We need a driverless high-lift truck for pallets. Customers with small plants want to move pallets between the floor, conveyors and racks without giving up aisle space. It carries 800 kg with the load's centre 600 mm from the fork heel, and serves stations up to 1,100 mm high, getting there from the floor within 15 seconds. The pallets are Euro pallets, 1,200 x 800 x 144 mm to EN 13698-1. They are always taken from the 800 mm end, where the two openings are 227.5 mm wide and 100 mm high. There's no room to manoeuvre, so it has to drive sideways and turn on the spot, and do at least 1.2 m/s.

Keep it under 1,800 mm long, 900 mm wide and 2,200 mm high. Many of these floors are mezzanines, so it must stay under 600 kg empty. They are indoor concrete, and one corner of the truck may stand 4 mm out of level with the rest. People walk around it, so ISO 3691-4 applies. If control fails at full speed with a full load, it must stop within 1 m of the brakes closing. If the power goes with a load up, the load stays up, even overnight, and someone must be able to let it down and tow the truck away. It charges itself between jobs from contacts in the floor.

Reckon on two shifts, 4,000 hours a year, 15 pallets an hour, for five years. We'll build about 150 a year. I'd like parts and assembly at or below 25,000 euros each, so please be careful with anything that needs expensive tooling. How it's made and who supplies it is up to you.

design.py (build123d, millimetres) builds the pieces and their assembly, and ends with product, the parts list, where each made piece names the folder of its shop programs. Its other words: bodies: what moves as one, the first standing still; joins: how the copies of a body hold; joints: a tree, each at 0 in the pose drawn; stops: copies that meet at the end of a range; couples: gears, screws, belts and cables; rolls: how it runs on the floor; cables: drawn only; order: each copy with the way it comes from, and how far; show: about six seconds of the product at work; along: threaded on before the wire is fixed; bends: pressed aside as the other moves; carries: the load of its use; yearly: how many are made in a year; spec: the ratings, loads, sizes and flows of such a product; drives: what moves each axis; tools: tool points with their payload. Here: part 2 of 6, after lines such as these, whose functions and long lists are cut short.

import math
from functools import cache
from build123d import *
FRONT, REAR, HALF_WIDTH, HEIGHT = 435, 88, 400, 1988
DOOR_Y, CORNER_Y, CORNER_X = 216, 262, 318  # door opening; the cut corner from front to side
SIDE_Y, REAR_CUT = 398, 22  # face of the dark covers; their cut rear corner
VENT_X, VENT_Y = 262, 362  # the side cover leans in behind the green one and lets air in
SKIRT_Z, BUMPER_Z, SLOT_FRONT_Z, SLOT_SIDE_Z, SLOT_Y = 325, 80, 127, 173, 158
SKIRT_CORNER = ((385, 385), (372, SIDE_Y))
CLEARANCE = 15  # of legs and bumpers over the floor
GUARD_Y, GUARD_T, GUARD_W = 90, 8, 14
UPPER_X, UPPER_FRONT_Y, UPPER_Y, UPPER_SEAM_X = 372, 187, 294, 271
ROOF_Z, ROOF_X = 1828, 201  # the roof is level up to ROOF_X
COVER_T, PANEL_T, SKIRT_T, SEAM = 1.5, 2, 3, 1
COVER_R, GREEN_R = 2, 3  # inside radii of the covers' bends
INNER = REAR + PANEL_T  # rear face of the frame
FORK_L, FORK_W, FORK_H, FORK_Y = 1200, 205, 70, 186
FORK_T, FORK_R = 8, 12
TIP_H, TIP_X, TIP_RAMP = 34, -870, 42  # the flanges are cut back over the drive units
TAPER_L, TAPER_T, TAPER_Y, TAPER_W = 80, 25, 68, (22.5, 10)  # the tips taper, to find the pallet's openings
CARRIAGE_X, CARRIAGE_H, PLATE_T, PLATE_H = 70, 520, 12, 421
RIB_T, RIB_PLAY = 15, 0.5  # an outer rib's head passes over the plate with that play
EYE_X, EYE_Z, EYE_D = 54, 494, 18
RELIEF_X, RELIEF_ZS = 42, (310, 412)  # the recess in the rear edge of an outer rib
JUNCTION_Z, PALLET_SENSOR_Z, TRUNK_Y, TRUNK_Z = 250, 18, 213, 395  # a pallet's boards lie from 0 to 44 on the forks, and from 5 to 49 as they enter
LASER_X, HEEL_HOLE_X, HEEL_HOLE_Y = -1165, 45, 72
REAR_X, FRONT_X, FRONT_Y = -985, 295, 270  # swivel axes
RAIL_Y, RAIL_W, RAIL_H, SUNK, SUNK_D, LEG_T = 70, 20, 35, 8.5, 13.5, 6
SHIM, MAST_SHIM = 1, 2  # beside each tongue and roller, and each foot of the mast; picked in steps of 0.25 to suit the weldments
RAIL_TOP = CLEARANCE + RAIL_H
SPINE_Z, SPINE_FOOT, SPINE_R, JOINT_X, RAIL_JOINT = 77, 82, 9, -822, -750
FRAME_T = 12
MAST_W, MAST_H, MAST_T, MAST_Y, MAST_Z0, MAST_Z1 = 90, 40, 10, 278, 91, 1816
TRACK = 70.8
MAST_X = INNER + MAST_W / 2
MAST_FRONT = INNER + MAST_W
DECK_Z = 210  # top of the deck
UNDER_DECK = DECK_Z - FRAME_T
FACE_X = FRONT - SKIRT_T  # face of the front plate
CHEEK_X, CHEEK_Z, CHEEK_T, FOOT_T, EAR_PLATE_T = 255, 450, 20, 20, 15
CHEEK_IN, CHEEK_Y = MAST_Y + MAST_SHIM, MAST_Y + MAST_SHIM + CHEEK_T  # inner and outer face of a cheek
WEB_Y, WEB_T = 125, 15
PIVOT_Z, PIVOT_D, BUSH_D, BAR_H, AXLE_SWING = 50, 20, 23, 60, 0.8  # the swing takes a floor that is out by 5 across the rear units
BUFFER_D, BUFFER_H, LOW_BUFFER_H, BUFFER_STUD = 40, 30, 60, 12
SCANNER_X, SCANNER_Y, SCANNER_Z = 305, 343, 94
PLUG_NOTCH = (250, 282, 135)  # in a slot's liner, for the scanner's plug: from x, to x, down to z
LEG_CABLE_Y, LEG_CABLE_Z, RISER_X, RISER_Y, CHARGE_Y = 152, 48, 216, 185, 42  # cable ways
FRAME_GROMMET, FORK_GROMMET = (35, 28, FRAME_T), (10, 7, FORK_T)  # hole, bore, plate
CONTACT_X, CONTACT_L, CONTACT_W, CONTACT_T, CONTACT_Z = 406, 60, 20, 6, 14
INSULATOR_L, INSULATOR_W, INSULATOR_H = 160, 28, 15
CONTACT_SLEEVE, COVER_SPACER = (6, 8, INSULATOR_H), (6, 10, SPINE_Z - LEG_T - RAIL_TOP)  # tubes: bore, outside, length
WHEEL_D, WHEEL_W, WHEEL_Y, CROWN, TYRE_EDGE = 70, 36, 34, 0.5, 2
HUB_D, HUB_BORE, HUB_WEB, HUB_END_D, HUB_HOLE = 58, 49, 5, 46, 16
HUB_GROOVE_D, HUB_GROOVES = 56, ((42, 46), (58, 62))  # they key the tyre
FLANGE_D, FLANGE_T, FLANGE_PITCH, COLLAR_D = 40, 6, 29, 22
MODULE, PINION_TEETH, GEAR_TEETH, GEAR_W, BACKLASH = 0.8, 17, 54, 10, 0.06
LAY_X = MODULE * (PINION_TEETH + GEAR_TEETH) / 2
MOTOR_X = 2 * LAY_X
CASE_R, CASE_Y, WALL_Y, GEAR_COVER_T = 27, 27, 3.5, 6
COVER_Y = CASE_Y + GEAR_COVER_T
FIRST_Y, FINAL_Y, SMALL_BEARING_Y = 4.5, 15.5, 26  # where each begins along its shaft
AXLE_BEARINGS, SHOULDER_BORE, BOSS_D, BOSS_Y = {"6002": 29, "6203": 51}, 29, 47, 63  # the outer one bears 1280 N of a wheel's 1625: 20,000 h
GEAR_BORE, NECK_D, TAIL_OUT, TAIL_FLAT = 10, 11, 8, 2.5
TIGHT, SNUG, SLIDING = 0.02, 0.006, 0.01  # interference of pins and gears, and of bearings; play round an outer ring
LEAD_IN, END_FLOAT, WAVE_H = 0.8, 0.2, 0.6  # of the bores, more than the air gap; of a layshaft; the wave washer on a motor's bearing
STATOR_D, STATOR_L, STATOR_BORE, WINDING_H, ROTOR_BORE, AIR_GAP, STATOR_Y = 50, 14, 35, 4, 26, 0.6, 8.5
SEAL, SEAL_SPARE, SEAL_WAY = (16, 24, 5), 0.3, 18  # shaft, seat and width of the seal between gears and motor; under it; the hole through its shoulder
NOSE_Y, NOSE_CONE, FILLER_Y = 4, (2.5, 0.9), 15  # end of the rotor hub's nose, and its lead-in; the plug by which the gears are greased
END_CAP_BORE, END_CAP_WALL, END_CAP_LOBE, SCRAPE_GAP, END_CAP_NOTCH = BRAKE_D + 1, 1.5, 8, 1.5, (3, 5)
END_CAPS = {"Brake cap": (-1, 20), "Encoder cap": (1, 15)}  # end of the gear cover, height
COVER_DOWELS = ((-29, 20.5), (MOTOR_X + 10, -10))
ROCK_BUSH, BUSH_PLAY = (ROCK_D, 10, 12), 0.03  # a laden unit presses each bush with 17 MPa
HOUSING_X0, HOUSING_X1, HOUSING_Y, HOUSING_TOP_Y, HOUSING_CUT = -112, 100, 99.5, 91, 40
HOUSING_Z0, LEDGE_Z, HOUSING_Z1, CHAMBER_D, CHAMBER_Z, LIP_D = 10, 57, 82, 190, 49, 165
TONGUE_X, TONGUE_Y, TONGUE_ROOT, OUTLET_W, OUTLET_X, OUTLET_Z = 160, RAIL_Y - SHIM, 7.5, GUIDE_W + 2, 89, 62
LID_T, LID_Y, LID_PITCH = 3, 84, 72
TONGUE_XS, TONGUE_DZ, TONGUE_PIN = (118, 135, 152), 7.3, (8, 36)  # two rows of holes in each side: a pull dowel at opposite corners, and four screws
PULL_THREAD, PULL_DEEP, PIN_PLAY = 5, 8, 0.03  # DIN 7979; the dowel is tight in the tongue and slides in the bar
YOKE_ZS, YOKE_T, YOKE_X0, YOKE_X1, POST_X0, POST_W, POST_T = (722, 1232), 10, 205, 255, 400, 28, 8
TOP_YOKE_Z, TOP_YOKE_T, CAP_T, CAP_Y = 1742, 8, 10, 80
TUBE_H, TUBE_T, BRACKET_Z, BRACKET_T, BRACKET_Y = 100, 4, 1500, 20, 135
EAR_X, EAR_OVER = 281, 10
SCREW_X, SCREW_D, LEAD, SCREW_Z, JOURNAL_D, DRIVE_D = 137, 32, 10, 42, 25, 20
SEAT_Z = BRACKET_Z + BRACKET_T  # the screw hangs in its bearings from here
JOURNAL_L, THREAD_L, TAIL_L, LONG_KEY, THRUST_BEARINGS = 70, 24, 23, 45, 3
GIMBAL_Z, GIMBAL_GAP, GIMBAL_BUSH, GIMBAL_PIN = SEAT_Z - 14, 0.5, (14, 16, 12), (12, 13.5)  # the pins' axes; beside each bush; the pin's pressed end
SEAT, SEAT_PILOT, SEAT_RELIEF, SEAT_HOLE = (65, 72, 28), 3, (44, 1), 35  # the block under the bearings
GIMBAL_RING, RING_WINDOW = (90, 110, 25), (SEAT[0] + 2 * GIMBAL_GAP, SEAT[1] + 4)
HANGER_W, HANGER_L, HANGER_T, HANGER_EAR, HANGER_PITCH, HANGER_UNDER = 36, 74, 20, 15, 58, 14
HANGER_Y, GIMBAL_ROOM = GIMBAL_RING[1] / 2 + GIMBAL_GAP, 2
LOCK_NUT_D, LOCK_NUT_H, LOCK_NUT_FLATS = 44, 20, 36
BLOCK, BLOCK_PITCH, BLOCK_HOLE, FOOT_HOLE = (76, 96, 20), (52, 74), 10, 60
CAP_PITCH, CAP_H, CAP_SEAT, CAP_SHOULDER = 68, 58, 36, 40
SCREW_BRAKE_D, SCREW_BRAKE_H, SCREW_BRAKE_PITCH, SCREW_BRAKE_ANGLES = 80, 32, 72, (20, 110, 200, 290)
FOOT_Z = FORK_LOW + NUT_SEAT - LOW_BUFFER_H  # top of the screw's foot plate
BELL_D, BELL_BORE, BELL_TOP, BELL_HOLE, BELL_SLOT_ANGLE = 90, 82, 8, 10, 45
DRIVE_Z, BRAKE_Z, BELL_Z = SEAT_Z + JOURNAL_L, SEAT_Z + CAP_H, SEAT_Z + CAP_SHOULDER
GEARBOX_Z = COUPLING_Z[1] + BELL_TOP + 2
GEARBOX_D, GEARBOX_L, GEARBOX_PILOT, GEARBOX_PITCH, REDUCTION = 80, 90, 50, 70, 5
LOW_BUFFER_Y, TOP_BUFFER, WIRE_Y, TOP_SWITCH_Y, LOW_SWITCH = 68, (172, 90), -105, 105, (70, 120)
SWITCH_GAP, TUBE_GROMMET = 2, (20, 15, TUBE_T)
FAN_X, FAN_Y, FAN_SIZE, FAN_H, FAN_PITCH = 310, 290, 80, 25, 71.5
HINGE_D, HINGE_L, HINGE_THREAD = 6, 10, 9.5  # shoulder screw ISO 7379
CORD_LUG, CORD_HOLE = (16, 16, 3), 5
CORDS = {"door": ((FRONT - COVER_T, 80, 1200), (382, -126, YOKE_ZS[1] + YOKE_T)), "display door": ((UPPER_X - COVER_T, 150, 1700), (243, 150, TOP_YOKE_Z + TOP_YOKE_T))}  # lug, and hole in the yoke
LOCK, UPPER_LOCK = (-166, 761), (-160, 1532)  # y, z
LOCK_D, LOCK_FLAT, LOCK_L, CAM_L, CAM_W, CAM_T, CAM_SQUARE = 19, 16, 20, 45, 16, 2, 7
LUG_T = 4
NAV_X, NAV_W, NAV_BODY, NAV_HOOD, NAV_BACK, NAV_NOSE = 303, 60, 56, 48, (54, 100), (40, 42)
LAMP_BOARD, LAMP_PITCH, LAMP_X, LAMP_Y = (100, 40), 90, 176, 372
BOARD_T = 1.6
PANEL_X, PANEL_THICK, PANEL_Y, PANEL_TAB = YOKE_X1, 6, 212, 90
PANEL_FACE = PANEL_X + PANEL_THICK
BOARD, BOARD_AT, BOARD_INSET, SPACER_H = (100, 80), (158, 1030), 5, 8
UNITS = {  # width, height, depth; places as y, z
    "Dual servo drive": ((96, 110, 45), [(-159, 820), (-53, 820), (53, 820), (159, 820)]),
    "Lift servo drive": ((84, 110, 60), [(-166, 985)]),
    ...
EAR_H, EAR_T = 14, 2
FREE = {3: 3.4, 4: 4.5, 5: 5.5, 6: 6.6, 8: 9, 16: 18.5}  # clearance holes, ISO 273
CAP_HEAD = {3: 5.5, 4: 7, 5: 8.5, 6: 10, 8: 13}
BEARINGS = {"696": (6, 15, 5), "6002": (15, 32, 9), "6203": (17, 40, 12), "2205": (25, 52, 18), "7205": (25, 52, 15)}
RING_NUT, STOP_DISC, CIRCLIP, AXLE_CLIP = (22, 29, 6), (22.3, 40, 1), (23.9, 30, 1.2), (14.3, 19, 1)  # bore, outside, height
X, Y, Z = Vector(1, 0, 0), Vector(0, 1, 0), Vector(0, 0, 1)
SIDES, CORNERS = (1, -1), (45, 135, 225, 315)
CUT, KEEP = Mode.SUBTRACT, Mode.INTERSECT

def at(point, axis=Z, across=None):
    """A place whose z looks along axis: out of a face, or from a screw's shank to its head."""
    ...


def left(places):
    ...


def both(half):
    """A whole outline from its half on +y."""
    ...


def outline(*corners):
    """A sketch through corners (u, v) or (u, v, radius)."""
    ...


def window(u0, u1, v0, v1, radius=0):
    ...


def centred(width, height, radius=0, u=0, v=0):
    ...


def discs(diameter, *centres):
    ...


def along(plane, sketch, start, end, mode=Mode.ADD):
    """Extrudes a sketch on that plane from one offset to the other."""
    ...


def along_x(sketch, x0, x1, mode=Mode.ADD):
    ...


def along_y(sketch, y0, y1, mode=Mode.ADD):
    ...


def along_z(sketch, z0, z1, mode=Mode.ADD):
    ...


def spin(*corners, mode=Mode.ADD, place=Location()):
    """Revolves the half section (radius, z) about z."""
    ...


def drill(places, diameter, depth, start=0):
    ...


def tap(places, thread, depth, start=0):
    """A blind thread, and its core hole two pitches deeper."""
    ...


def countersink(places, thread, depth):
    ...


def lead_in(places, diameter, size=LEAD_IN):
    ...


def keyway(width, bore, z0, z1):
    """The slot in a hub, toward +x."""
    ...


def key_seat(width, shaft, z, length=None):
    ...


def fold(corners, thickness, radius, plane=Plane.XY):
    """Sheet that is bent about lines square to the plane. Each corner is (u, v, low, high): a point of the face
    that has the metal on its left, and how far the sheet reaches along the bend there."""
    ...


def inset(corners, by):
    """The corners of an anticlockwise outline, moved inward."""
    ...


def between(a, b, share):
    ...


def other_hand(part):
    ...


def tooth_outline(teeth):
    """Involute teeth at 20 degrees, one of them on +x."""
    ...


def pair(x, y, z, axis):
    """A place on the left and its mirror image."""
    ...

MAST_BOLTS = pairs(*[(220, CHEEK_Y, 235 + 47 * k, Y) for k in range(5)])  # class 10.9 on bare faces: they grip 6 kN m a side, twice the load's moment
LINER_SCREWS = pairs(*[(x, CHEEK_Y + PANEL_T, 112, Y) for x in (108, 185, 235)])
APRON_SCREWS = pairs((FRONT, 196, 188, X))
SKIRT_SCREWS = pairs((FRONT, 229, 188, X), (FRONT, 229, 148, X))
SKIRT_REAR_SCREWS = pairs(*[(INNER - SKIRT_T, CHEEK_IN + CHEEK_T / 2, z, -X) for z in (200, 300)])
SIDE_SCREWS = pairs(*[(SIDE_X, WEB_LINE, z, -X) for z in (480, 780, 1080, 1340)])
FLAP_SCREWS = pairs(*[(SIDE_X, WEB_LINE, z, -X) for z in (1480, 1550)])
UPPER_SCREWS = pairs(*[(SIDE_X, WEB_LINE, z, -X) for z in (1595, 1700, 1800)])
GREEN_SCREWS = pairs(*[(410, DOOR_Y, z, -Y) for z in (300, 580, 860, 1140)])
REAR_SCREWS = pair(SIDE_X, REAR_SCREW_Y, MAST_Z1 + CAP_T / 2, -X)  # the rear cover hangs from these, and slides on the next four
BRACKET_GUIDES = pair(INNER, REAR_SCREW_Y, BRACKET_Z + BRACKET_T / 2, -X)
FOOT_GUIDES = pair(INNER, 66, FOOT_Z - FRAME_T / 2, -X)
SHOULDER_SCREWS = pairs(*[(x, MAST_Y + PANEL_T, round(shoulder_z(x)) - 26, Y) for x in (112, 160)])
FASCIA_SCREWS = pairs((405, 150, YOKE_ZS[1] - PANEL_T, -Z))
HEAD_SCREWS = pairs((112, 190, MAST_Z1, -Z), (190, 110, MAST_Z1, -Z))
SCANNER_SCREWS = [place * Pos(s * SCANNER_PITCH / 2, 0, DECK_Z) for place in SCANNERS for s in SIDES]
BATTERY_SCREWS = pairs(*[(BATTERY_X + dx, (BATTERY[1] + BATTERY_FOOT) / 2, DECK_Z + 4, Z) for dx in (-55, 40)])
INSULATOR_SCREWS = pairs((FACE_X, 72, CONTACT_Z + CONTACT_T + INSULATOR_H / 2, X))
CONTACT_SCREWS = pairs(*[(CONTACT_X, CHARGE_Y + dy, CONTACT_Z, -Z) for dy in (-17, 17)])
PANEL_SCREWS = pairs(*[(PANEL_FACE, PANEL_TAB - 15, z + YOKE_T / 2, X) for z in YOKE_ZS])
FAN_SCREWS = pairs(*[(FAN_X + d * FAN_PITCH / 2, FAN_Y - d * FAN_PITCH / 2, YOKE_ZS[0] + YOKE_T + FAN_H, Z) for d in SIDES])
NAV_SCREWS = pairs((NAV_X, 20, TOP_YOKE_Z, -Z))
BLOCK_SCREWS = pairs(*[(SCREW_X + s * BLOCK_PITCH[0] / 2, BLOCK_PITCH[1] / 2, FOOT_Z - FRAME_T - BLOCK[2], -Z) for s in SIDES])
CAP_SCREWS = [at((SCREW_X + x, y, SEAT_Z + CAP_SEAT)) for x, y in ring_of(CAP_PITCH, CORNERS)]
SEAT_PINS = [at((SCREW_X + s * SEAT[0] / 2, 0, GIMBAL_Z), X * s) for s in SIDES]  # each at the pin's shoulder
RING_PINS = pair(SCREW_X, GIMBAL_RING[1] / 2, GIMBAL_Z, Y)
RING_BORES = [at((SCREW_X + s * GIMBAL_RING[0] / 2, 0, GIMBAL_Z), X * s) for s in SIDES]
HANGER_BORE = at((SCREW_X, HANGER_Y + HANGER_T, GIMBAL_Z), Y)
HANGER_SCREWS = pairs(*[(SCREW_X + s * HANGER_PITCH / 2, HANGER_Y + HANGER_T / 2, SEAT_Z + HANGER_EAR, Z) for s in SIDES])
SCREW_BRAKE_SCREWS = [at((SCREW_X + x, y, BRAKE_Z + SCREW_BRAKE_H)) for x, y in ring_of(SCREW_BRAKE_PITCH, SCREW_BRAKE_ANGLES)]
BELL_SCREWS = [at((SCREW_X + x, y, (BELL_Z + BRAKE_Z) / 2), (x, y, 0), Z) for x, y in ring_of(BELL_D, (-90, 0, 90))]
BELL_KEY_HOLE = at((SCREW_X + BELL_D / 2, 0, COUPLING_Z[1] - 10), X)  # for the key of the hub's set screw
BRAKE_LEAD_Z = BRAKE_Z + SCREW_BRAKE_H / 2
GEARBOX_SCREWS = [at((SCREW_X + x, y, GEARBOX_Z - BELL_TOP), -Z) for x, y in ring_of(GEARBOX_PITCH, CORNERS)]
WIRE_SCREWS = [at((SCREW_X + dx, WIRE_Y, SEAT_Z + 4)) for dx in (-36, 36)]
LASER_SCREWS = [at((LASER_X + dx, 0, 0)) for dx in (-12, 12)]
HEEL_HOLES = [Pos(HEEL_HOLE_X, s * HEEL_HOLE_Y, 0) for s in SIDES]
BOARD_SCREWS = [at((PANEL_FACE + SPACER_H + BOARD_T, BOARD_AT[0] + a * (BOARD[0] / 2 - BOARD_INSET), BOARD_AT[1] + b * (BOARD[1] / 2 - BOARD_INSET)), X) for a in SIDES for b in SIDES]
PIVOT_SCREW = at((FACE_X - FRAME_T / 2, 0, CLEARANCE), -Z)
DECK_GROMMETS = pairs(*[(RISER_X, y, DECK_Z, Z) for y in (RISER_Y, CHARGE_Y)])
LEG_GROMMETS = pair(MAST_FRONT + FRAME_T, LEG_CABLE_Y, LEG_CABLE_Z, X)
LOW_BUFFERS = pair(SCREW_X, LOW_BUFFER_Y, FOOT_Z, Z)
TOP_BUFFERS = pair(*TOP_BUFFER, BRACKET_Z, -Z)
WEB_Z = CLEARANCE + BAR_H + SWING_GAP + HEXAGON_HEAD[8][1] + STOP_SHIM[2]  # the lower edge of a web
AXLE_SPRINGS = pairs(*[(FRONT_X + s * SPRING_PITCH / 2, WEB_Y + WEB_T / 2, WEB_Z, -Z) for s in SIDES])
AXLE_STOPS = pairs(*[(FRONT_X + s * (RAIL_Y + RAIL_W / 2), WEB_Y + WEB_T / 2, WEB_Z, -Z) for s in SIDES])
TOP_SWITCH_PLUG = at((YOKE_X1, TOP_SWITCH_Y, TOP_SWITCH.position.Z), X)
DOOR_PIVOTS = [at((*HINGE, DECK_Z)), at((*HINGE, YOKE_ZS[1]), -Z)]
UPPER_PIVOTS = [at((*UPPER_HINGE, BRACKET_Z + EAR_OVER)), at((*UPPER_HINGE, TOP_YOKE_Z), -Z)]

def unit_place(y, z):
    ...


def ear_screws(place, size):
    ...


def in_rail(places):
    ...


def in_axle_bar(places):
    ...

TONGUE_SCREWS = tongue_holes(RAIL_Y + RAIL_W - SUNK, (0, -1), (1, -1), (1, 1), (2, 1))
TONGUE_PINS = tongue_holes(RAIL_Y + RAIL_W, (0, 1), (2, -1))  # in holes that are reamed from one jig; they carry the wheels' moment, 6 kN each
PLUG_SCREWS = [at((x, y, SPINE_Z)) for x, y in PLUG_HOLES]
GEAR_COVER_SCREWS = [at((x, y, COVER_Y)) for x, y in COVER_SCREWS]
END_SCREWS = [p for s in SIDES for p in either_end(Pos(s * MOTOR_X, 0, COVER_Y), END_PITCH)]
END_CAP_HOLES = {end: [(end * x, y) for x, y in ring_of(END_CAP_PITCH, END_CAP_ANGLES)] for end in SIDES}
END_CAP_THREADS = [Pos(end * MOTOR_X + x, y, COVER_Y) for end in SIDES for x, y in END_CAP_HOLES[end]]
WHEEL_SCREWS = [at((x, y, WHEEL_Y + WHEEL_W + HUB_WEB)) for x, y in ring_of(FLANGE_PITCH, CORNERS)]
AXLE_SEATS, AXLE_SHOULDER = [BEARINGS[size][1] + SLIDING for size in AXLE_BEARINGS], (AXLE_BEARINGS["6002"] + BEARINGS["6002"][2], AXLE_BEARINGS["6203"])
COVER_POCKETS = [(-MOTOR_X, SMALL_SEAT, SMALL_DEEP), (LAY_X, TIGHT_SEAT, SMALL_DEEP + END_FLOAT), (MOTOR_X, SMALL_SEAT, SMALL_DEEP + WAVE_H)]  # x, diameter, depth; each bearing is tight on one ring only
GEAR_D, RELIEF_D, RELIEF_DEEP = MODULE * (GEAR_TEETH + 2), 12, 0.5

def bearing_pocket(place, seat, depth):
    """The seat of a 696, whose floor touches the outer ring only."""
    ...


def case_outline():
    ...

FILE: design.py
def make_gear_cover():
    """Its face is laid on the case with liquid gasket."""
    with BuildPart() as cover:
        along_z(case_outline(), CASE_Y, COVER_Y)
        along_z(discs(BOSS_D), COVER_Y, BOSS_Y)
        along_z(discs(SHOULDER_BORE), CASE_Y, BOSS_Y, CUT)
        for seat, mouth, shoulder, out in zip(AXLE_SEATS, (CASE_Y, BOSS_Y), AXLE_SHOULDER, (-Z, Z)):
            along_z(discs(seat), shoulder, mouth, CUT)
            lead_in([at((0, 0, mouth), out)], seat)
        for x, seat, depth in COVER_POCKETS:
            bearing_pocket(at((x, 0, CASE_Y), -Z), seat, depth)
        along_z(discs(RELIEF_D, (-MOTOR_X, 0), (MOTOR_X, 0)), CASE_Y, COVER_Y, CUT)
        along_z(discs(4 + TIGHT, *COVER_DOWELS), CASE_Y, COVER_Y, CUT)
        countersink(GEAR_COVER_SCREWS, 4, GEAR_COVER_T)
        drill(END_SCREWS + END_CAP_THREADS, 3, GEAR_COVER_T)
    return cover.part


def end_cap_outline(end):
    """About the motor's axis. Its nose follows the tyre, and its two edges scrape the tread clean."""
    radius, lobe = END_CAP_BORE / 2 + END_CAP_WALL, END_CAP_HOLES[end][0]
    with BuildSketch() as sketch:
        add([discs(2 * radius), discs(END_CAP_LOBE, lobe), centred(LAY_X, 2 * radius, 0, -end * LAY_X / 2)])
        fillet([v for v in sketch.vertices() if (Vector(v) - Vector(lobe)).length < END_CAP_LOBE / 2 + 0.01 and Vector(v).length < radius + 0.01], 6)
        add(discs(WHEEL_D + 2 * SCRAPE_GAP, (-end * MOTOR_X, 0)), mode=CUT)
    return sketch.sketch


def end_cap(end, height):
    """Shuts a brake or an encoder in. Its rim is laid on the cover with liquid gasket, which also fills the notch round the lead."""
    with BuildPart() as cap:
        along_z(end_cap_outline(end), 0, height)
        along_z(discs(END_CAP_BORE), 0, height - END_CAP_WALL, CUT)
        along_z(centred(END_CAP_NOTCH[0], END_CAP_BORE / 2, 0, 0, -END_CAP_BORE / 2), 0, END_CAP_NOTCH[1], CUT)
        along_z(discs(FREE[3], *END_CAP_HOLES[end]), 0, height, CUT)
    return cap.part


def make_brake_cap():
    return end_cap(*END_CAPS["Brake cap"])


def make_encoder_cap():
    return end_cap(*END_CAPS["Encoder cap"])


def shaft_outline(*steps, bevel=0.3):
    """The half section through steps (diameter, from, to), with a lead-in at each end."""
    corners = [c for d, a, b in steps for c in ((d / 2, a), (d / 2, b))]
    (r0, z0), (r1, z1) = corners[0], corners[-1]
    return [(0, z0), (r0 - bevel, z0), (r0, z0 + bevel), *corners[1:-1], (r1, z1 - bevel), (r1 - bevel, z1), (0, z1)]


PINION_D, PINION_ROOT = MODULE * (PINION_TEETH + 2), MODULE * (PINION_TEETH - 2.5)
SMALL_JOURNAL, PUSH_JOURNAL, SMALL_SHOULDER = BEARINGS["696"][0] + SNUG, BEARINGS["696"][0] - SNUG, 8.5
MOTOR_PINION, LAY_PINION = (FIRST_Y + 0.5, FIRST_Y + GEAR_W), (FIRST_Y + GEAR_W, FINAL_Y + GEAR_W)
ROTOR_Y = (-STATOR_Y - STATOR_L - 2, -STATOR_Y + 3.5)
FLANGE_Y = (WHEEL_Y + WHEEL_W - FLANGE_T, WHEEL_Y + WHEEL_W)
CLIP_GROOVE = (AXLE_BEARINGS["6002"] - AXLE_CLIP[2] - 0.1, AXLE_BEARINGS["6002"])
LAYSHAFT_KEY, AXLE_KEY = (3, GEAR_BORE, FIRST_Y + GEAR_W / 2), (3, GEAR_BORE, FINAL_Y + GEAR_W / 2)  # width, shaft, place


def motor_shaft_steps(pinion=PINION_D):
    return [(SMALL_JOURNAL, -COVER_Y - TAIL_OUT, -SMALL_BEARING_Y), (SMALL_SHOULDER, -SMALL_BEARING_Y, ROTOR_Y[0]), (GEAR_BORE + TIGHT, *ROTOR_Y),
            (NECK_D, ROTOR_Y[1], MOTOR_PINION[0]), (pinion, *MOTOR_PINION), (SMALL_SHOULDER, MOTOR_PINION[1], SMALL_BEARING_Y), (SMALL_JOURNAL, SMALL_BEARING_Y, COVER_Y)]


def layshaft_steps(pinion=PINION_D):
    width = BEARINGS["696"][2]
    return [(SMALL_JOURNAL, WALL_Y - width, WALL_Y), (SMALL_SHOULDER, WALL_Y, FIRST_Y), (GEAR_BORE + TIGHT, FIRST_Y, LAY_PINION[0]), (pinion, *LAY_PINION),
            (SMALL_SHOULDER, LAY_PINION[1], SMALL_BEARING_Y), (PUSH_JOURNAL, SMALL_BEARING_Y, SMALL_BEARING_Y + width)]


def axle_steps():
    step = AXLE_BEARINGS["6203"] + 0.3
    return [(GEAR_BORE + TIGHT, FINAL_Y, FINAL_Y + GEAR_W), (BEARINGS["6002"][0] + SNUG, FINAL_Y + GEAR_W, step), (BEARINGS["6203"][0] + SNUG, step, BOSS_Y),
            (COLLAR_D, BOSS_Y, FLANGE_Y[0]), (FLANGE_D - 0.04, *FLANGE_Y)]


def make_motor_shaft():
    with BuildPart() as shaft:
        spin(*shaft_outline(*motor_shaft_steps(PINION_ROOT - 0.4)))
        along_z(tooth_outline(PINION_TEETH), *MOTOR_PINION)
        along_z(window(TAIL_FLAT, 4, -4, 4), -COVER_Y - TAIL_OUT, -COVER_Y, CUT)  # drives the brake's disc
    return shaft.part


def rotor_hub_outline():
    """The magnet ring is bonded on, against the collar. The seal runs on the nose, which is hardened and ground."""
    (z0, z1), bore, seat, nose, neck = ROTOR_Y, GEAR_BORE / 2, (ROTOR_BORE - 0.03) / 2, SEAL[0] / 2, NECK_D / 2 + 0.25
    return [(bore, z0), (seat - 0.5, z0), (seat, z0 + 0.5), (seat, z1 - 1.5), (ROTOR_BORE / 2 + 1, z1 - 1.5), (ROTOR_BORE / 2 + 1, z1), (nose, z1), (nose, NOSE_Y - NOSE_CONE[0]),
            (nose - NOSE_CONE[1], NOSE_Y), (neck, NOSE_Y), (neck, z1), (bore + 0.3, z1), (bore, z1 - 0.3)]


def make_rotor_hub():
    with BuildPart() as hub:
        spin(*rotor_hub_outline())
    return hub.part


def make_layshaft():
    with BuildPart() as shaft:
        spin(*shaft_outline(*layshaft_steps(PINION_ROOT - 0.4)))
        along_z(tooth_outline(PINION_TEETH), *LAY_PINION)
        key_seat(*LAYSHAFT_KEY)
    return shaft.part


def make_axle():
    """Its flange centres the wheel; four screws hold 200 N m on it before the face opens."""
    with BuildPart() as axle:
        spin(*shaft_outline(*axle_steps()))
        spin((AXLE_CLIP[0] / 2, CLIP_GROOVE[0]), (COLLAR_D / 2, CLIP_GROOVE[0]), (COLLAR_D / 2, CLIP_GROOVE[1]), (AXLE_CLIP[0] / 2, CLIP_GROOVE[1]), mode=CUT)
        key_seat(*AXLE_KEY)
        drill(WHEEL_SCREWS, 5, FLANGE_T, HUB_WEB)
    return axle.part


def gear_bore_outline(bevel=0.3):
    r = GEAR_BORE / 2
    return [(r + bevel, 0), (r, bevel), (r, GEAR_W - bevel), (r + bevel, GEAR_W)]


def make_gear():
    with BuildPart() as gear:
        along_z(tooth_outline(GEAR_TEETH), 0, GEAR_W)
        spin((0, 0), *gear_bore_outline(), (0, GEAR_W), mode=CUT)
        keyway(3, GEAR_BORE, 0, GEAR_W)
    return gear.part


def sleeve_outline(bore, outside, length, bevel=0):
    a, b = bore / 2, outside / 2
    return list(dict.fromkeys([(a + bevel, 0), (b - bevel, 0), (b, bevel), (b, length - bevel), (b - bevel, length), (a + bevel, length), (a, length - bevel), (a, bevel)]))


def sleeve(*sizes):
    with BuildPart() as ring:
        spin(*sleeve_outline(*sizes))
    return ring.part


SLEEVES = {  # bore, outside, length, bevel
    "Axle spacer": (15.2, 20, AXLE_SHOULDER[1] - AXLE_SHOULDER[0], 0.3),
    "Screw spacer": (25.2, 33, JOURNAL_L - THREAD_L - THRUST_BEARINGS * BEARINGS["7205"][2] + 2, 0.3),
    "Rear pivot spacer": (20.2, 28, FRONT_X - RAIL_Y - RAIL_W - MAST_FRONT - FRAME_T - 0.3, 0.5),
    "Front pivot spacer": (20.2, 28, FACE_X - FRAME_T - FRONT_X - RAIL_Y - RAIL_W - 0.3, 0.5),
}


def make_axle_spacer():
    return sleeve(*SLEEVES["Axle spacer"])


def wheel_hub_outline():
    """The cup runs 1 from the cover's boss, as a labyrinth before the sealed bearings."""
    mouth, web, end, pilot, hole = FLANGE_Y[0] + 0.5, FLANGE_Y[1], FLANGE_Y[1] + HUB_WEB, FLANGE_D / 2, HUB_HOLE / 2
    return [(hole, web), (pilot, web), (pilot, mouth + 0.5), (pilot + 0.5, mouth), (HUB_BORE / 2, mouth), (HUB_BORE / 2, WHEEL_Y), (HUB_D / 2, WHEEL_Y), (HUB_D / 2, web), (HUB_END_D / 2, end), (hole, end)]


def hub_grooves(mode):
    for z0, z1 in HUB_GROOVES:
        spin((HUB_GROOVE_D / 2, z0), (HUB_D / 2, z0), (HUB_D / 2, z1), (HUB_GROOVE_D / 2, z1), mode=mode)


def make_wheel_hub():
    with BuildPart() as hub:
        spin(*wheel_hub_outline())
        hub_grooves(CUT)
        drill(WHEEL_SCREWS, FREE[5], HUB_WEB)
    return hub.part


def make_tyre():
    """Crowned, to scrub less when its unit swivels."""
    z0, z1, r = WHEEL_Y, WHEEL_Y + WHEEL_W, WHEEL_D / 2 - CROWN
    with BuildPart() as tyre:
        with BuildSketch(Plane.XZ):
            with BuildLine():
                Polyline((r, z1 - TYRE_EDGE), (r - TYRE_EDGE, z1), (HUB_D / 2, z1), (HUB_D / 2, z0), (r - TYRE_EDGE, z0), (r, z0 + TYRE_EDGE))
                ThreePointArc((r, z0 + TYRE_EDGE), (r + CROWN, (z0 + z1) / 2), (r, z1 - TYRE_EDGE))
            make_face()
        revolve(axis=Axis.Z)
        hub_grooves(Mode.ADD)
    return tyre.part


# ================================================================ base
LEG_X0 = REAR_X + HOUSING_X1 + TONGUE_ROOT  # the rails begin clear of the tongue's root


def tongue_seat(placed):
    """The holes by which a bar holds a drive unit."""
    drill(placed(TONGUE_SCREWS), FREE[8], RAIL_W - SUNK)
    drill(placed(TONGUE_SCREWS), SUNK_D, SUNK, -SUNK)
    drill(placed(TONGUE_PINS), TONGUE_PIN[0] + PIN_PLAY, RAIL_W)


def rail(x0, x1):
    """On a leg's left; turned over about its length it is the one on the right."""
    along_x(window(RAIL_Y, RAIL_Y + RAIL_W, CLEARANCE, RAIL_TOP), x0, x1)


def make_leg_rail():
    with BuildPart() as bar:
        rail(RAIL_JOINT, MAST_FRONT)
    return bar.part


def make_rail_end():
    """Bolted to a dummy tongue while it is butt-welded to the rail, which is too long for the mill."""
    with BuildPart() as bar:
        rail(LEG_X0, RAIL_JOINT)
        tongue_seat(in_rail)
    return bar.part


PACKER_Y = FORK_Y + RAIL_Y + RAIL_W


def make_rail_packer():
    """Leads the pull of the outer rail into the cheek."""
    with BuildPart() as packer:
        along_y(window(INNER, MAST_FRONT, CLEARANCE, RAIL_TOP), PACKER_Y, CHEEK_IN)
    return packer.part


def make_leg_floor():
    with BuildPart() as floor:
        along_z(window(JOINT_X, MAST_FRONT, -RAIL_Y, RAIL_Y), CLEARANCE, CLEARANCE + LEG_T)
    return floor.part


def spine(x0, x1, gap=0):
    foot = (SPINE_FOOT - gap + LEG_T * math.sqrt(0.5), RAIL_TOP + gap + LEG_T * math.sqrt(0.5))
    ridge = foot[0] - (SPINE_Z - foot[1])
    fold([(y, z, x0, x1) for y, z in (foot, (ridge, SPINE_Z), (-ridge, SPINE_Z), (-foot[0], foot[1]))], LEG_T, SPINE_R, Plane.YZ)


def make_leg_spine():
    with BuildPart() as part:
        spine(JOINT_X, MAST_FRONT)
    return part.part


def make_leg_cap():
    """Leads the thrust in the spine's ridge straight into the cheek; its tail runs out under the fork."""
    inner, outer = FORK_Y - 60, FORK_Y + 60
    with BuildPart() as cap:
        along_z(outline((MAST_FRONT, inner), (MAST_FRONT, CHEEK_IN), (INNER, CHEEK_IN), (CARRIAGE_X - 30, outer, 20), (-60, outer, 10), (-60, outer - 40, 10), (INNER, inner, 20)), SPINE_Z, SPINE_Z + LEG_T)
    return cap.part


def make_plug_cover():
    with BuildPart() as cover:
        spine(HOUSING_X1 + SEAM, JOINT_X - REAR_X - SEAM, SEAM / 2)
        countersink(PLUG_SCREWS, 5, LEG_T)
    return cover.part


def make_cover_spacer():
    return sleeve(*COVER_SPACER)


def make_bulkhead():
    with BuildPart() as plate:
        along_x(window(-CHEEK_IN, CHEEK_IN, CLEARANCE, UNDER_DECK), MAST_FRONT, MAST_FRONT + FRAME_T)
        drill(LEG_GROMMETS, FRAME_GROMMET[0], FRAME_T)
        along_x(discs(PIVOT_D, (0, PIVOT_Z)), MAST_FRONT, MAST_FRONT + FRAME_T, CUT)
        along_x(discs(12, LOW_SWITCH), MAST_FRONT, MAST_FRONT + FRAME_T, CUT)
    return plate.part


def make_cheek():
    over = HOUSING_Z1 + LID_T + 10  # clear of the front drive unit
    with BuildPart() as cheek:
        along_y(outline((INNER, CLEARANCE), (MAST_FRONT + FRAME_T, CLEARANCE), (MAST_FRONT + FRAME_T, over, 6), (CHEEK_X, over, 6), (CHEEK_X, CHEEK_Z, 20), (INNER, CHEEK_Z)), CHEEK_IN, CHEEK_Y)
        drill(left(MAST_BOLTS), FREE[16], CHEEK_T)
        drill(left(LINER_SCREWS), 6, CHEEK_T, PANEL_T)
        tap(left(SKIRT_REAR_SCREWS), 5, 10, SKIRT_T)
    return cheek.part


def skirt_plan():
    """The outside of skirt and bumper, from the door's edge round the left side to the cheek."""
    rear = INNER - SKIRT_T
    return [(FRONT, DOOR_Y), (FRONT, CORNER_Y), *SKIRT_CORNER, (rear + REAR_CUT, SIDE_Y), (rear, SIDE_Y - REAR_CUT), (rear, CHEEK_IN)]


def make_deck():
    edge = inset([(FRONT, 0), *skirt_plan()[1:5], (REAR, 0)], SKIRT_T + 1)[1:4]
    slot = [(MAST_FRONT, CHEEK_Y + 0.2), (CHEEK_X + 0.2, CHEEK_Y + 0.2), (CHEEK_X + 0.2, CHEEK_IN - 0.2), (MAST_FRONT, CHEEK_IN - 0.2)]
    with BuildPart() as deck:
        along_z(outline(*both([*edge, (MAST_FRONT, edge[-1][1], 6), *slot])), UNDER_DECK, DECK_Z)
        drill(DECK_GROMMETS, FRAME_GROMMET[0], FRAME_T)
        drill(pair(SCANNER_X, SCANNER_Y, DECK_Z, Z), 30, FRAME_T)  # for the scanners' plugs
        drill(SCANNER_SCREWS, FREE[5], FRAME_T)
        drill(BATTERY_SCREWS, 8, FRAME_T, 4)
        drill(DOOR_PIVOTS[:1], 5, FRAME_T)
    return deck.part


def make_front_plate():
    y = DOOR_Y + 26
    half = [(y, CLEARANCE), (y, BUMPER_Z), (SLOT_Y, BUMPER_Z, 6), (SLOT_Y, SLOT_FRONT_Z + 4, 6), (y, SLOT_FRONT_Z + 4), (y, UNDER_DECK)]
    with BuildPart() as plate:
        along_x(outline(*half, *[(-c[0], *c[1:]) for c in half[::-1]]), FACE_X - FRAME_T, FACE_X)
        along_x(discs(PIVOT_D, (0, PIVOT_Z)), FACE_X - FRAME_T, FACE_X, CUT)
        drill(APRON_SCREWS + SKIRT_SCREWS, 5, FRAME_T, SKIRT_T)
        countersink(INSULATOR_SCREWS, 5, FRAME_T)
        drill([PIVOT_SCREW], 6, PIVOT_Z - CLEARANCE)
    return plate.part


def make_web():
    x0, x1 = MAST_FRONT + FRAME_T, FACE_X - FRAME_T
    with BuildPart() as web:
        along_y(window(x0, x1, WEB_Z, UNDER_DECK), WEB_Y, WEB_Y + WEB_T)
        along_y(centred(130, 50, 20, (x0 + x1) / 2, 145), WEB_Y, WEB_Y + WEB_T, CUT)
        tap(left(AXLE_SPRINGS), 8, BUFFER_STUD + 3)
        tap(left(AXLE_STOPS), 8, 22)
    return web.part

def make_screw_foot():
    y = FORK_Y - RAIL_Y - RAIL_W
    with BuildPart() as foot:
        along_z(window(INNER, MAST_FRONT, -y, y), FOOT_Z - FRAME_T, FOOT_Z)
        along_z(discs(FOOT_HOLE, (SCREW_X, 0)), FOOT_Z - FRAME_T, FOOT_Z, CUT)
        drill(BLOCK_SCREWS, 6, FRAME_T, BLOCK[2])
        drill(LOW_BUFFERS, 8, FRAME_T)
        tap(FOOT_GUIDES, 5, 11)
    return foot.part


def make_left_bumper():
    plan = skirt_plan()
    plan[0] = (FRONT, DOOR_Y + SEAM / 2)
    with BuildPart() as bumper:
        fold([(*c, CLEARANCE, BUMPER_Z) for c in plan], SKIRT_T, 3)
    return bumper.part


def make_right_bumper():
    return other_hand(make_left_bumper())


def make_bumper_top():
    """Closes the bumper round the front drive unit."""
    edge = inset([(FRONT, 0), *skirt_plan()[1:]], SKIRT_T)[1:-1]
    side, nose, start = HOUSING_TOP_Y + 4, FRONT_Y - HOUSING_X0 + 3, DOOR_Y + 26
    unit = [(-side, CHEEK_Y), (-side, nose - 33), (34 - side, nose), (side - 34, nose), (side, nose - 33), (side, start)]
    with BuildPart() as top:
        along_z(outline((FACE_X, start), *[(*c, 4) for c in edge], (INNER, CHEEK_Y), *[(FRONT_X + x, y) for x, y in unit]), BUMPER_Z - SKIRT_T, BUMPER_Z)
    return top.part


def make_rubber_guard():
    edge, thin, back = (inset([(FRONT, 0), (FRONT, CORNER_Y), SKIRT_CORNER[0], (0, 0)], by)[1:3] for by in (0, 6, GUARD_W))
    with BuildPart() as guard:
        along_z(outline((FRONT, GUARD_Y), *edge, thin[1], between(*thin, 0.55), between(*back, 0.35), back[0], (back[0][0], GUARD_Y)), -GUARD_T / 2, GUARD_T / 2)
    return guard.part


def make_left_slot_liner():
    y, z0, z1 = CHEEK_Y + PANEL_T, HOUSING_Z1 + LID_T + 10, UNDER_DECK - SEAM
    front, corner, (x0, x1, notch) = (FACE_X - FRAME_T - 2, SLOT_Y + 6), (CHEEK_X + 4, y), PLUG_NOTCH
    slant = lambda x: between(corner, front, (x - corner[0]) / (front[0] - corner[0]))
    plan = [(front, z1), (slant(x1 + 5), z1), (slant(x1), notch), (corner, notch), ((x0, y), notch), ((x0 - 5, y), z1), ((INNER + 4, y), z1)]
    with BuildPart() as liner:
        fold([(*c, z0, top) for c, top in plan], PANEL_T, COVER_R)
        drill(left(LINER_SCREWS), FREE[6], PANEL_T)
    return liner.part


def make_right_slot_liner():
    return other_hand(make_left_slot_liner())


def make_axle_bar():
    end = FRONT_Y - HOUSING_X1 - TONGUE_ROOT
    with BuildPart() as bar:
        along_y(window(RAIL_Y, RAIL_Y + RAIL_W, CLEARANCE, CLEARANCE + BAR_H), -end, end)
        along_x(discs(BUSH_D, (0, PIVOT_Z)), RAIL_Y, RAIL_Y + RAIL_W, CUT)
        tongue_seat(in_axle_bar)
    return bar.part


PIVOT_PIN = (PIVOT_D - 0.04, 0, FACE_X - MAST_FRONT)


def make_pivot_pin():
    with BuildPart() as pin:
        spin(*shaft_outline(PIVOT_PIN, bevel=1))
    return pin.part


def make_rear_pivot_spacer():
    return sleeve(*SLEEVES["Rear pivot spacer"])


def make_front_pivot_spacer():
    return sleeve(*SLEEVES["Front pivot spacer"])


def make_contact_insulator():
    z0 = CONTACT_Z + CONTACT_T
    with BuildPart() as block:
        along_y(window(FACE_X - FRAME_T - INSULATOR_W, FACE_X - FRAME_T, z0, z0 + INSULATOR_H), -INSULATOR_L / 2, INSULATOR_L / 2)
        drill(CONTACT_SCREWS, CONTACT_SLEEVE[1] + 0.1, INSULATOR_H, CONTACT_T)
        tap(INSULATOR_SCREWS, 5, 15, FRAME_T)
    return block.part


def make_contact_sleeve():
    """Takes the current from the contact up to the cable's lug, and the screw's force off the insulator."""
    return sleeve(*CONTACT_SLEEVE)


def make_charging_contact():
    with BuildPart() as bar:
        along_y(centred(CONTACT_W, CONTACT_T, 0, CONTACT_X, CONTACT_Z + CONTACT_T / 2), CHARGE_Y - CONTACT_L / 2 + 4, CHARGE_Y + CONTACT_L / 2 - 4)
        countersink(left(CONTACT_SCREWS), 5, CONTACT_T)
    return bar.part


# ================================================================ mast and lift
def make_left_mast_channel():
    with BuildPart() as channel:
        along_z(window(INNER, MAST_FRONT, MAST_Y - MAST_H, MAST_Y), MAST_Z0, MAST_Z1)
        along_z(window(MAST_X - TRACK / 2, MAST_X + TRACK / 2, MAST_Y - MAST_H, MAST_Y - MAST_T), MAST_Z0, MAST_Z1, CUT)
        tap(left(SIDE_SCREWS + FLAP_SCREWS + UPPER_SCREWS), 5, 11, COVER_T)
        drill(left(SHOULDER_SCREWS), 5, MAST_T, PANEL_T)
    return channel.part


def make_right_mast_channel():
    return other_hand(make_left_mast_channel())


def make_mast_foot():
    with BuildPart() as foot:
        along_y(outline((MAST_FRONT, DECK_Z), (CHEEK_X, DECK_Z), (CHEEK_X, CHEEK_Z), (MAST_FRONT + 15, CHEEK_Z + 80), (MAST_FRONT, CHEEK_Z + 80)), MAST_Y - FOOT_T, MAST_Y)
        drill(left(MAST_BOLTS), 16, FOOT_T, CHEEK_T + MAST_SHIM)
    return foot.part


def make_mast_shim():
    with BuildPart() as shim:
        along_y(window(MAST_FRONT + 5, CHEEK_X, DECK_Z, CHEEK_Z), MAST_Y, CHEEK_IN)
        drill(left(MAST_BOLTS), FREE[16], MAST_SHIM, CHEEK_T)
    return shim.part


POST_Y = DOOR_Y + COVER_T
WING_SLOT = (228, 305)  # cables climb through here


def yoke(z):
    """A bar across the front of the mast, and a wing each side that carries a door post and backs the covers."""
    cover = inset([(FRONT, 0), (FRONT, CORNER_Y), (CORNER_X, HALF_WIDTH), (0, HALF_WIDTH), (0, 0)], COVER_T + 2)
    corner = between(cover[1], cover[2], (cover[1][0] - POST_X0) / (cover[1][0] - cover[2][0]))
    half = [(YOKE_X1, POST_Y, 10), (POST_X0, POST_Y), corner, (*cover[2], 10), (VENT_X + 8, cover[2][1], 5), (VENT_X + 8, VENT_Y - 10, 10), (MAST_FRONT, VENT_Y - 10, 5),
            (MAST_FRONT, MAST_Y - MAST_H), (YOKE_X0, MAST_Y - MAST_H, 5)]
    along_z(outline(*both(half)), z, z + YOKE_T)
    for s in SIDES:
        along_z(discs(FAN_SIZE - 4, (FAN_X, s * FAN_Y)), z, z + YOKE_T, CUT)
        along_z(centred(50, 60, 12, WING_SLOT[0], s * WING_SLOT[1]), z, z + YOKE_T, CUT)
    tap([p for p in PANEL_SCREWS if abs(p.position.Z - z) < YOKE_T], 5, 10, PANEL_THICK)


def yoke_tongue(side, front, z):
    along_z(outline(*[(x, side * y, *r) for x, y, *r in ((POST_X0 - 30, POST_Y + 5), (POST_X0 - 30, 112, 10), (front, 112, 3), (front, DOOR_Y - 6, 3), (POST_X0, DOOR_Y - 6), (POST_X0, POST_Y + 5))]), z, z + YOKE_T)


def cam_slot(face, lock_y, z0, z1):
    """Where the cam of a lock swings down behind its keeper."""
    near = face - LOCK_L
    along_z(window(near - 10, near, lock_y - 12, lock_y + CAM_L + 1, 3), z0, z1, CUT)


def make_lower_yoke():
    z = YOKE_ZS[0]
    with BuildPart() as plate:
        yoke(z)
        yoke_tongue(-1, FRONT - COVER_T - 0.2, z)
        cam_slot(FRONT, LOCK[0], z, z + YOKE_T)
        drill(FAN_SCREWS, 4, YOKE_T, FAN_H)
    return plate.part


def make_upper_yoke():
    z = YOKE_ZS[1]
    with BuildPart() as plate:
        yoke(z)
        for s in SIDES:
            yoke_tongue(s, FRONT - PANEL_T - 1 if s > 0 else FRONT - 6, z)
        drill(FASCIA_SCREWS, 5, YOKE_T, PANEL_T)
        drill(DOOR_PIVOTS[1:], 5, YOKE_T)
        drill([at(CORDS["door"][1])], CORD_HOLE, YOKE_T)
    return plate.part


def make_door_post():
    with BuildPart() as post:
        along_z(window(POST_X0, POST_X0 + POST_W, POST_Y, POST_Y + POST_T), DECK_Z, YOKE_ZS[1] + YOKE_T)
        drill(left(GREEN_SCREWS), 5, POST_T, COVER_T)
    return post.part


def make_tube_ear():
    top = BRACKET_Z + EAR_OVER
    with BuildPart() as ear:
        along_y(outline((MAST_FRONT, top - TUBE_H - 2 * EAR_OVER), (YOKE_X1 + EAR_OVER, top - TUBE_H - 2 * EAR_OVER, 8), (EAR_X, top - 30, 8), (EAR_X, top), (MAST_FRONT, top)), MAST_Y - EAR_PLATE_T, MAST_Y)
        tap(UPPER_PIVOTS[:1], 5, HINGE_THREAD + 2)
    return ear.part


def make_cross_tube():
    y = MAST_Y - EAR_PLATE_T
    with BuildPart() as tube:
        along_y(window(YOKE_X0, YOKE_X1, BRACKET_Z - TUBE_H, BRACKET_Z, 2 * TUBE_T), -y, y)
        along_y(window(YOKE_X0 + TUBE_T, YOKE_X1 - TUBE_T, BRACKET_Z - TUBE_H + TUBE_T, BRACKET_Z - TUBE_T, TUBE_T), -y, y, CUT)
        drill([TOP_SWITCH_PLUG], TUBE_GROMMET[0], TUBE_T)
        drill([TOP_SWITCH_PLUG], 12, TUBE_T, YOKE_X1 - YOKE_X0 - TUBE_T)
    return tube.part


def make_screw_bracket():
    """A fork, in which the screw's gimbal hangs."""
    side, front = GIMBAL_RING[1] / 2 + GIMBAL_ROOM, SCREW_X + GIMBAL_RING[0] / 2 + 2 * GIMBAL_ROOM
    with BuildPart() as bracket:
        along_z(outline(*both([(YOKE_X1 - 8, BRACKET_Y - 45, 10), (MAST_FRONT + 5, BRACKET_Y, 10), (INNER, BRACKET_Y, 5)])), BRACKET_Z, SEAT_Z)
        along_z(window(REAR - 10, front, -side, side, 10), BRACKET_Z, SEAT_Z, CUT)
        along_z(centred(HANGER_W + GIMBAL_ROOM, 2 * (HANGER_Y + HANGER_T + GIMBAL_ROOM), 4, SCREW_X), BRACKET_Z, SEAT_Z, CUT)
        along_z(discs(8, (SCREW_X, WIRE_Y)), BRACKET_Z, SEAT_Z, CUT)
        drill(HANGER_SCREWS, 6, BRACKET_T, HANGER_EAR)
        drill(TOP_BUFFERS, 8, BRACKET_T)
        tap(WIRE_SCREWS, 4, 8, 4)
        tap(BRACKET_GUIDES, 5, 11)
    return bracket.part


SEAT_TOP, THRUST_BORE = SEAT_Z + SEAT_PILOT, BEARINGS["7205"][1] + 2 * SLIDING


def seat_outline():
    return centred(*SEAT[:2], 6, SCREW_X)


def make_bearing_seat():
    """Carries bearings, brake and motor on two crossed pairs of pins. It follows the screw however the bracket is welded or bent, and leaves it 5 N m of friction to bend it."""
    bottom, axis = SEAT_TOP - SEAT[2], (SCREW_X, 0)
    with BuildPart() as seat:
        along_z(seat_outline(), bottom, SEAT_TOP)
        for diameter, floor in ((THRUST_BORE, SEAT_Z), (SEAT_RELIEF[0], SEAT_Z - SEAT_RELIEF[1]), (SEAT_HOLE, bottom)):
            along_z(discs(diameter, axis), floor, SEAT_TOP, CUT)
        lead_in([at((*axis, SEAT_TOP))], THRUST_BORE, LEAD_IN / 2)
        drill(SEAT_PINS, GIMBAL_PIN[0], SEAT[0] / 2)
        tap(CAP_SCREWS, 6, 19, CAP_SEAT - SEAT_PILOT)
    return seat.part


def make_gimbal_ring():
    z0, z1 = (GIMBAL_Z + s * GIMBAL_RING[2] / 2 for s in (-1, 1))
    with BuildPart() as ring:
        along_z(centred(*GIMBAL_RING[:2], 12, SCREW_X), z0, z1)
        along_z(centred(*RING_WINDOW, 5, SCREW_X), z0, z1, CUT)
        drill(RING_BORES, GIMBAL_BUSH[1], GIMBAL_RING[0] / 2)
        drill(RING_PINS, GIMBAL_PIN[0], GIMBAL_RING[1] / 2)
    return ring.part


def make_gimbal_hanger():
    """Its ears lie on the bracket, so that the screws carry no load."""
    half = [(HANGER_W / 2, GIMBAL_Z - HANGER_UNDER, 8), (HANGER_W / 2, SEAT_Z), (HANGER_L / 2, SEAT_Z), (HANGER_L / 2, SEAT_Z + HANGER_EAR)]
    with BuildPart() as hanger:
        along_y(outline(*[(SCREW_X + s * x, *rest) for s in SIDES for x, *rest in half[::s]]), HANGER_Y, HANGER_Y + HANGER_T)
        drill([HANGER_BORE], GIMBAL_BUSH[1], HANGER_T)
        drill(left(HANGER_SCREWS), FREE[6], HANGER_EAR)
    return hanger.part


GIMBAL_PIN_STEPS = [(GIMBAL_PIN[0] + TIGHT, -GIMBAL_PIN[1], 0), (GIMBAL_BUSH[0] - BUSH_PLAY, 0, GIMBAL_GAP + GIMBAL_BUSH[2])]


def make_gimbal_pin():
    """The rated load bends it with 170 MPa, and presses its bush with 26."""
    with BuildPart() as pin:
        spin(*shaft_outline(*GIMBAL_PIN_STEPS, bevel=0.5))
    return pin.part


def make_top_yoke():
    half = [(NAV_X + 40, 45, 10), (YOKE_X1, 110, 20), (YOKE_X1, 225, 15), (EAR_X, MAST_Y - EAR_PLATE_T, 5), (EAR_X, MAST_Y, 3), (MAST_FRONT, MAST_Y), (MAST_FRONT, MAST_Y - MAST_H), (YOKE_X0, MAST_Y - MAST_H, 5)]
    with BuildPart() as plate:
        along_z(outline(*both(half)), TOP_YOKE_Z, TOP_YOKE_Z + TOP_YOKE_T)
        drill(NAV_SCREWS, FREE[4], TOP_YOKE_T)
        drill(UPPER_PIVOTS[1:], 5, TOP_YOKE_T)
        drill([at(CORDS["display door"][1])], CORD_HOLE, TOP_YOKE_T)
    return plate.part


def make_mast_cap():
    with BuildPart() as cap:
        along_z(window(INNER, ROOF_X - 1, CAP_Y, MAST_Y + 6, 4), MAST_Z1, MAST_Z1 + CAP_T)
        drill(left(HEAD_SCREWS), FREE[5], CAP_T)
        tap(left(REAR_SCREWS), 5, 11, COVER_T)
    return cap.part


def make_lock_keeper():
    y = UPPER_LOCK[0]
    with BuildPart() as keeper:
        along_z(window(YOKE_X1 - 20, UPPER_X - COVER_T - 0.2, y - 22, y + CAM_L + 10, 4), BRACKET_Z, BRACKET_Z + LUG_T)
        cam_slot(UPPER_X, y, BRACKET_Z, BRACKET_Z + LUG_T)
    return keeper.part


def on_screw(places):
    """As a piece has them that is drawn about the screw's axis."""
    return [Pos(-SCREW_X, 0, 0) * p for p in places]


def bearing_cap_outline():
    """Its spigot is turned true to the seat, and centres the bell housing."""
    _, seat, width = BEARINGS["7205"]
    spigot, bore, shoulder = (BELL_BORE - 0.05) / 2, (LOCK_NUT_D + 1) / 2, SEAT_Z + THRUST_BEARINGS * width
    return [(seat / 2 + 0.5, SEAT_TOP), (BELL_D / 2, SEAT_TOP), (BELL_D / 2, BELL_Z), (spigot, BELL_Z), (spigot, BRAKE_Z - 0.5), (spigot - 0.5, BRAKE_Z), (bore, BRAKE_Z), (bore, shoulder),
            (seat / 2, shoulder), (seat / 2, SEAT_TOP + 0.5)]


def make_bearing_cap():
    with BuildPart() as cap:
        spin(*bearing_cap_outline())
        drill(on_screw(CAP_SCREWS), FREE[6], CAP_SEAT)
        drill(on_screw(CAP_SCREWS), CAP_HEAD[6] + 1, CAP_H - CAP_SEAT, CAP_SEAT - CAP_H)
        tap(on_screw(SCREW_BRAKE_SCREWS), 4, 10, SCREW_BRAKE_H)
        tap(on_screw(BELL_SCREWS), 5, 10, (BELL_D - BELL_BORE) / 2)
    return cap.part


def bell_outline():
    bore, pilot, under = BELL_BORE / 2, (GEARBOX_PILOT + 0.04) / 2, GEARBOX_Z - BELL_TOP
    return [(bore + LEAD_IN, BELL_Z), (BELL_D / 2, BELL_Z), (BELL_D / 2, GEARBOX_Z - 1), (BELL_D / 2 - 1, GEARBOX_Z), (pilot + 0.5, GEARBOX_Z), (pilot, GEARBOX_Z - 0.5), (pilot, under),
            (bore, under), (bore, BELL_Z + LEAD_IN)]


def make_bell_housing():
    """Holds the gearbox true to the screw, and covers brake and coupling. Its slot is open to the rim, and slides over the brake's lead."""
    wall = (BELL_D - BELL_BORE) / 2 + 1
    with BuildPart() as bell:
        spin(*bell_outline())
        drill(on_screw(GEARBOX_SCREWS), FREE[6], BELL_TOP)
        countersink(on_screw(BELL_SCREWS), 5, wall)
        drill(on_screw([BELL_KEY_HOLE]), BELL_HOLE, wall)
        along(Rot(0, 0, BELL_SLOT_ANGLE), window(0, BELL_D, -BELL_HOLE / 2, BELL_HOLE / 2), BELL_Z, BRAKE_LEAD_Z + BELL_HOLE / 2, CUT)
    return bell.part


BLOCK_BORE = BEARINGS["2205"][1] + 2 * SLIDING


def make_bearing_block():
    """The floating bearing aligns itself, and slides in a plain bore. The wide holes let the screw find its place before the block is tightened."""
    top = FOOT_Z - FRAME_T
    with BuildPart() as block:
        along_z(centred(*BLOCK[:2], 6, SCREW_X), top - BLOCK[2], top)
        along_z(discs(BLOCK_BORE, (SCREW_X, 0)), top - BLOCK[2], top, CUT)
        lead_in([at((SCREW_X, 0, top))], BLOCK_BORE)
        drill(BLOCK_SCREWS, BLOCK_HOLE, BLOCK[2])
    return block.part


def make_screw_spacer():
    return sleeve(*SLEEVES["Screw spacer"])


def make_electrical_plate():
    z0, z1 = YOKE_ZS[0] + YOKE_T + 4, YOKE_ZS[1] - 4
    half = [(PANEL_TAB, YOKE_ZS[0] - 4, 4), (PANEL_TAB, z0, 4), (PANEL_Y, z0, 4), (PANEL_Y, z1, 4), (PANEL_TAB, z1, 4), (PANEL_TAB, YOKE_ZS[1] + YOKE_T + 4, 4)]
    with BuildPart() as plate:
        along_x(outline(*half, *[(-c[0], *c[1:]) for c in half[::-1]]), PANEL_X, PANEL_FACE)
        drill(PANEL_SCREWS, FREE[5], PANEL_THICK)
        drill([p for size, spots in UNITS.values() for spot in spots for p in ear_screws(unit_place(*spot), size)], 4, PANEL_THICK, EAR_T)
        drill(BOARD_SCREWS, 3, PANEL_THICK, SPACER_H + BOARD_T)
    return plate.part


def circuit_board(size, holes):
    with BuildPart() as board:
        along_z(centred(*size), 0, BOARD_T)
        along_z(discs(3.2, *holes), 0, BOARD_T, CUT)
    return board.part


BOARD_HOLES = [(a * (BOARD[0] / 2 - BOARD_INSET), b * (BOARD[1] / 2 - BOARD_INSET)) for a in SIDES for b in SIDES]
LAMP_HOLES = [(s * LAMP_PITCH / 2, 0) for s in SIDES]


def make_distribution_board():
    return circuit_board(BOARD, BOARD_HOLES)


def make_lamp_board():
    return circuit_board(LAMP_BOARD, LAMP_HOLES)


# ================================================================ carriage
TAPER_X = TAPER_L - FORK_L
FORK_TONGUE = [(TAPER_X, FORK_W / 2 - TAPER_W[0]), (-FORK_L, TAPER_Y - TAPER_W[1])]  # the top runs on between the two wedges


def make_fork():
    half, heel = FORK_W / 2, CARRIAGE_X + PLATE_T
    with BuildPart() as fork:
        fold([(y, z, -FORK_L, heel) for y, z in ((half, -FORK_H), (half, 0), (-half, 0), (-half, -FORK_H))], FORK_T, FORK_R, Plane.YZ)
        along_y(outline((TAPER_X, -FORK_H), (TIP_X + TIP_RAMP, -FORK_H), (TIP_X, -TIP_H), (TAPER_X + 40, -TIP_H), (TAPER_X, -TAPER_T)), -half, half, CUT)
        along_z(outline(*both([(heel, FORK_W), (TAPER_X, FORK_W), *FORK_TONGUE])), -FORK_H, 0, KEEP)
        countersink(LASER_SCREWS, 4, FORK_T)
        drill(HEEL_HOLES, FORK_GROMMET[0], FORK_T)  # for the laser's lead
    return fork.part


def make_fork_tip():
    with BuildPart() as tip:
        along_z(outline(*FORK_TONGUE, (-FORK_L, TAPER_Y, 6), (TAPER_X, FORK_W / 2)), -TAPER_T, 0)
    return tip.part


def rib(*top):
    """Its foot runs on under the plate to the fork's end; the seams there are bevelled, welded through and dressed flush."""
    face = CARRIAGE_X + PLATE_T
    along_y(outline((0, -FORK_H), (face, -FORK_H), (face, 0), (CARRIAGE_X, 0), *top, (20, 120), (10, 110), (10, 54), (0, 44)), -RIB_T / 2, RIB_T / 2)


def make_outer_rib():
    face, head = CARRIAGE_X + PLATE_T, PLATE_H + RIB_PLAY
    with BuildPart() as part:
        rib((CARRIAGE_X, head), (face, head), (face, CARRIAGE_H, 5), (36, CARRIAGE_H, 5), (20, CARRIAGE_H - 60, 20))
        along_y(window(0, RELIEF_X, *RELIEF_ZS, 6), -RIB_T / 2, RIB_T / 2, CUT)
        along_y(discs(EYE_D, (EYE_X, EYE_Z)), -RIB_T / 2, RIB_T / 2, CUT)  # lifting eye
    return part.part


def make_inner_rib():
    with BuildPart() as part:
        rib((CARRIAGE_X, PLATE_H), (20, PLATE_H, 5))
        along_y(centred(18, 50, 8, HEEL_HOLE_X + 4, JUNCTION_Z), -RIB_T / 2, RIB_T / 2, CUT)  # cable way
    return part.part
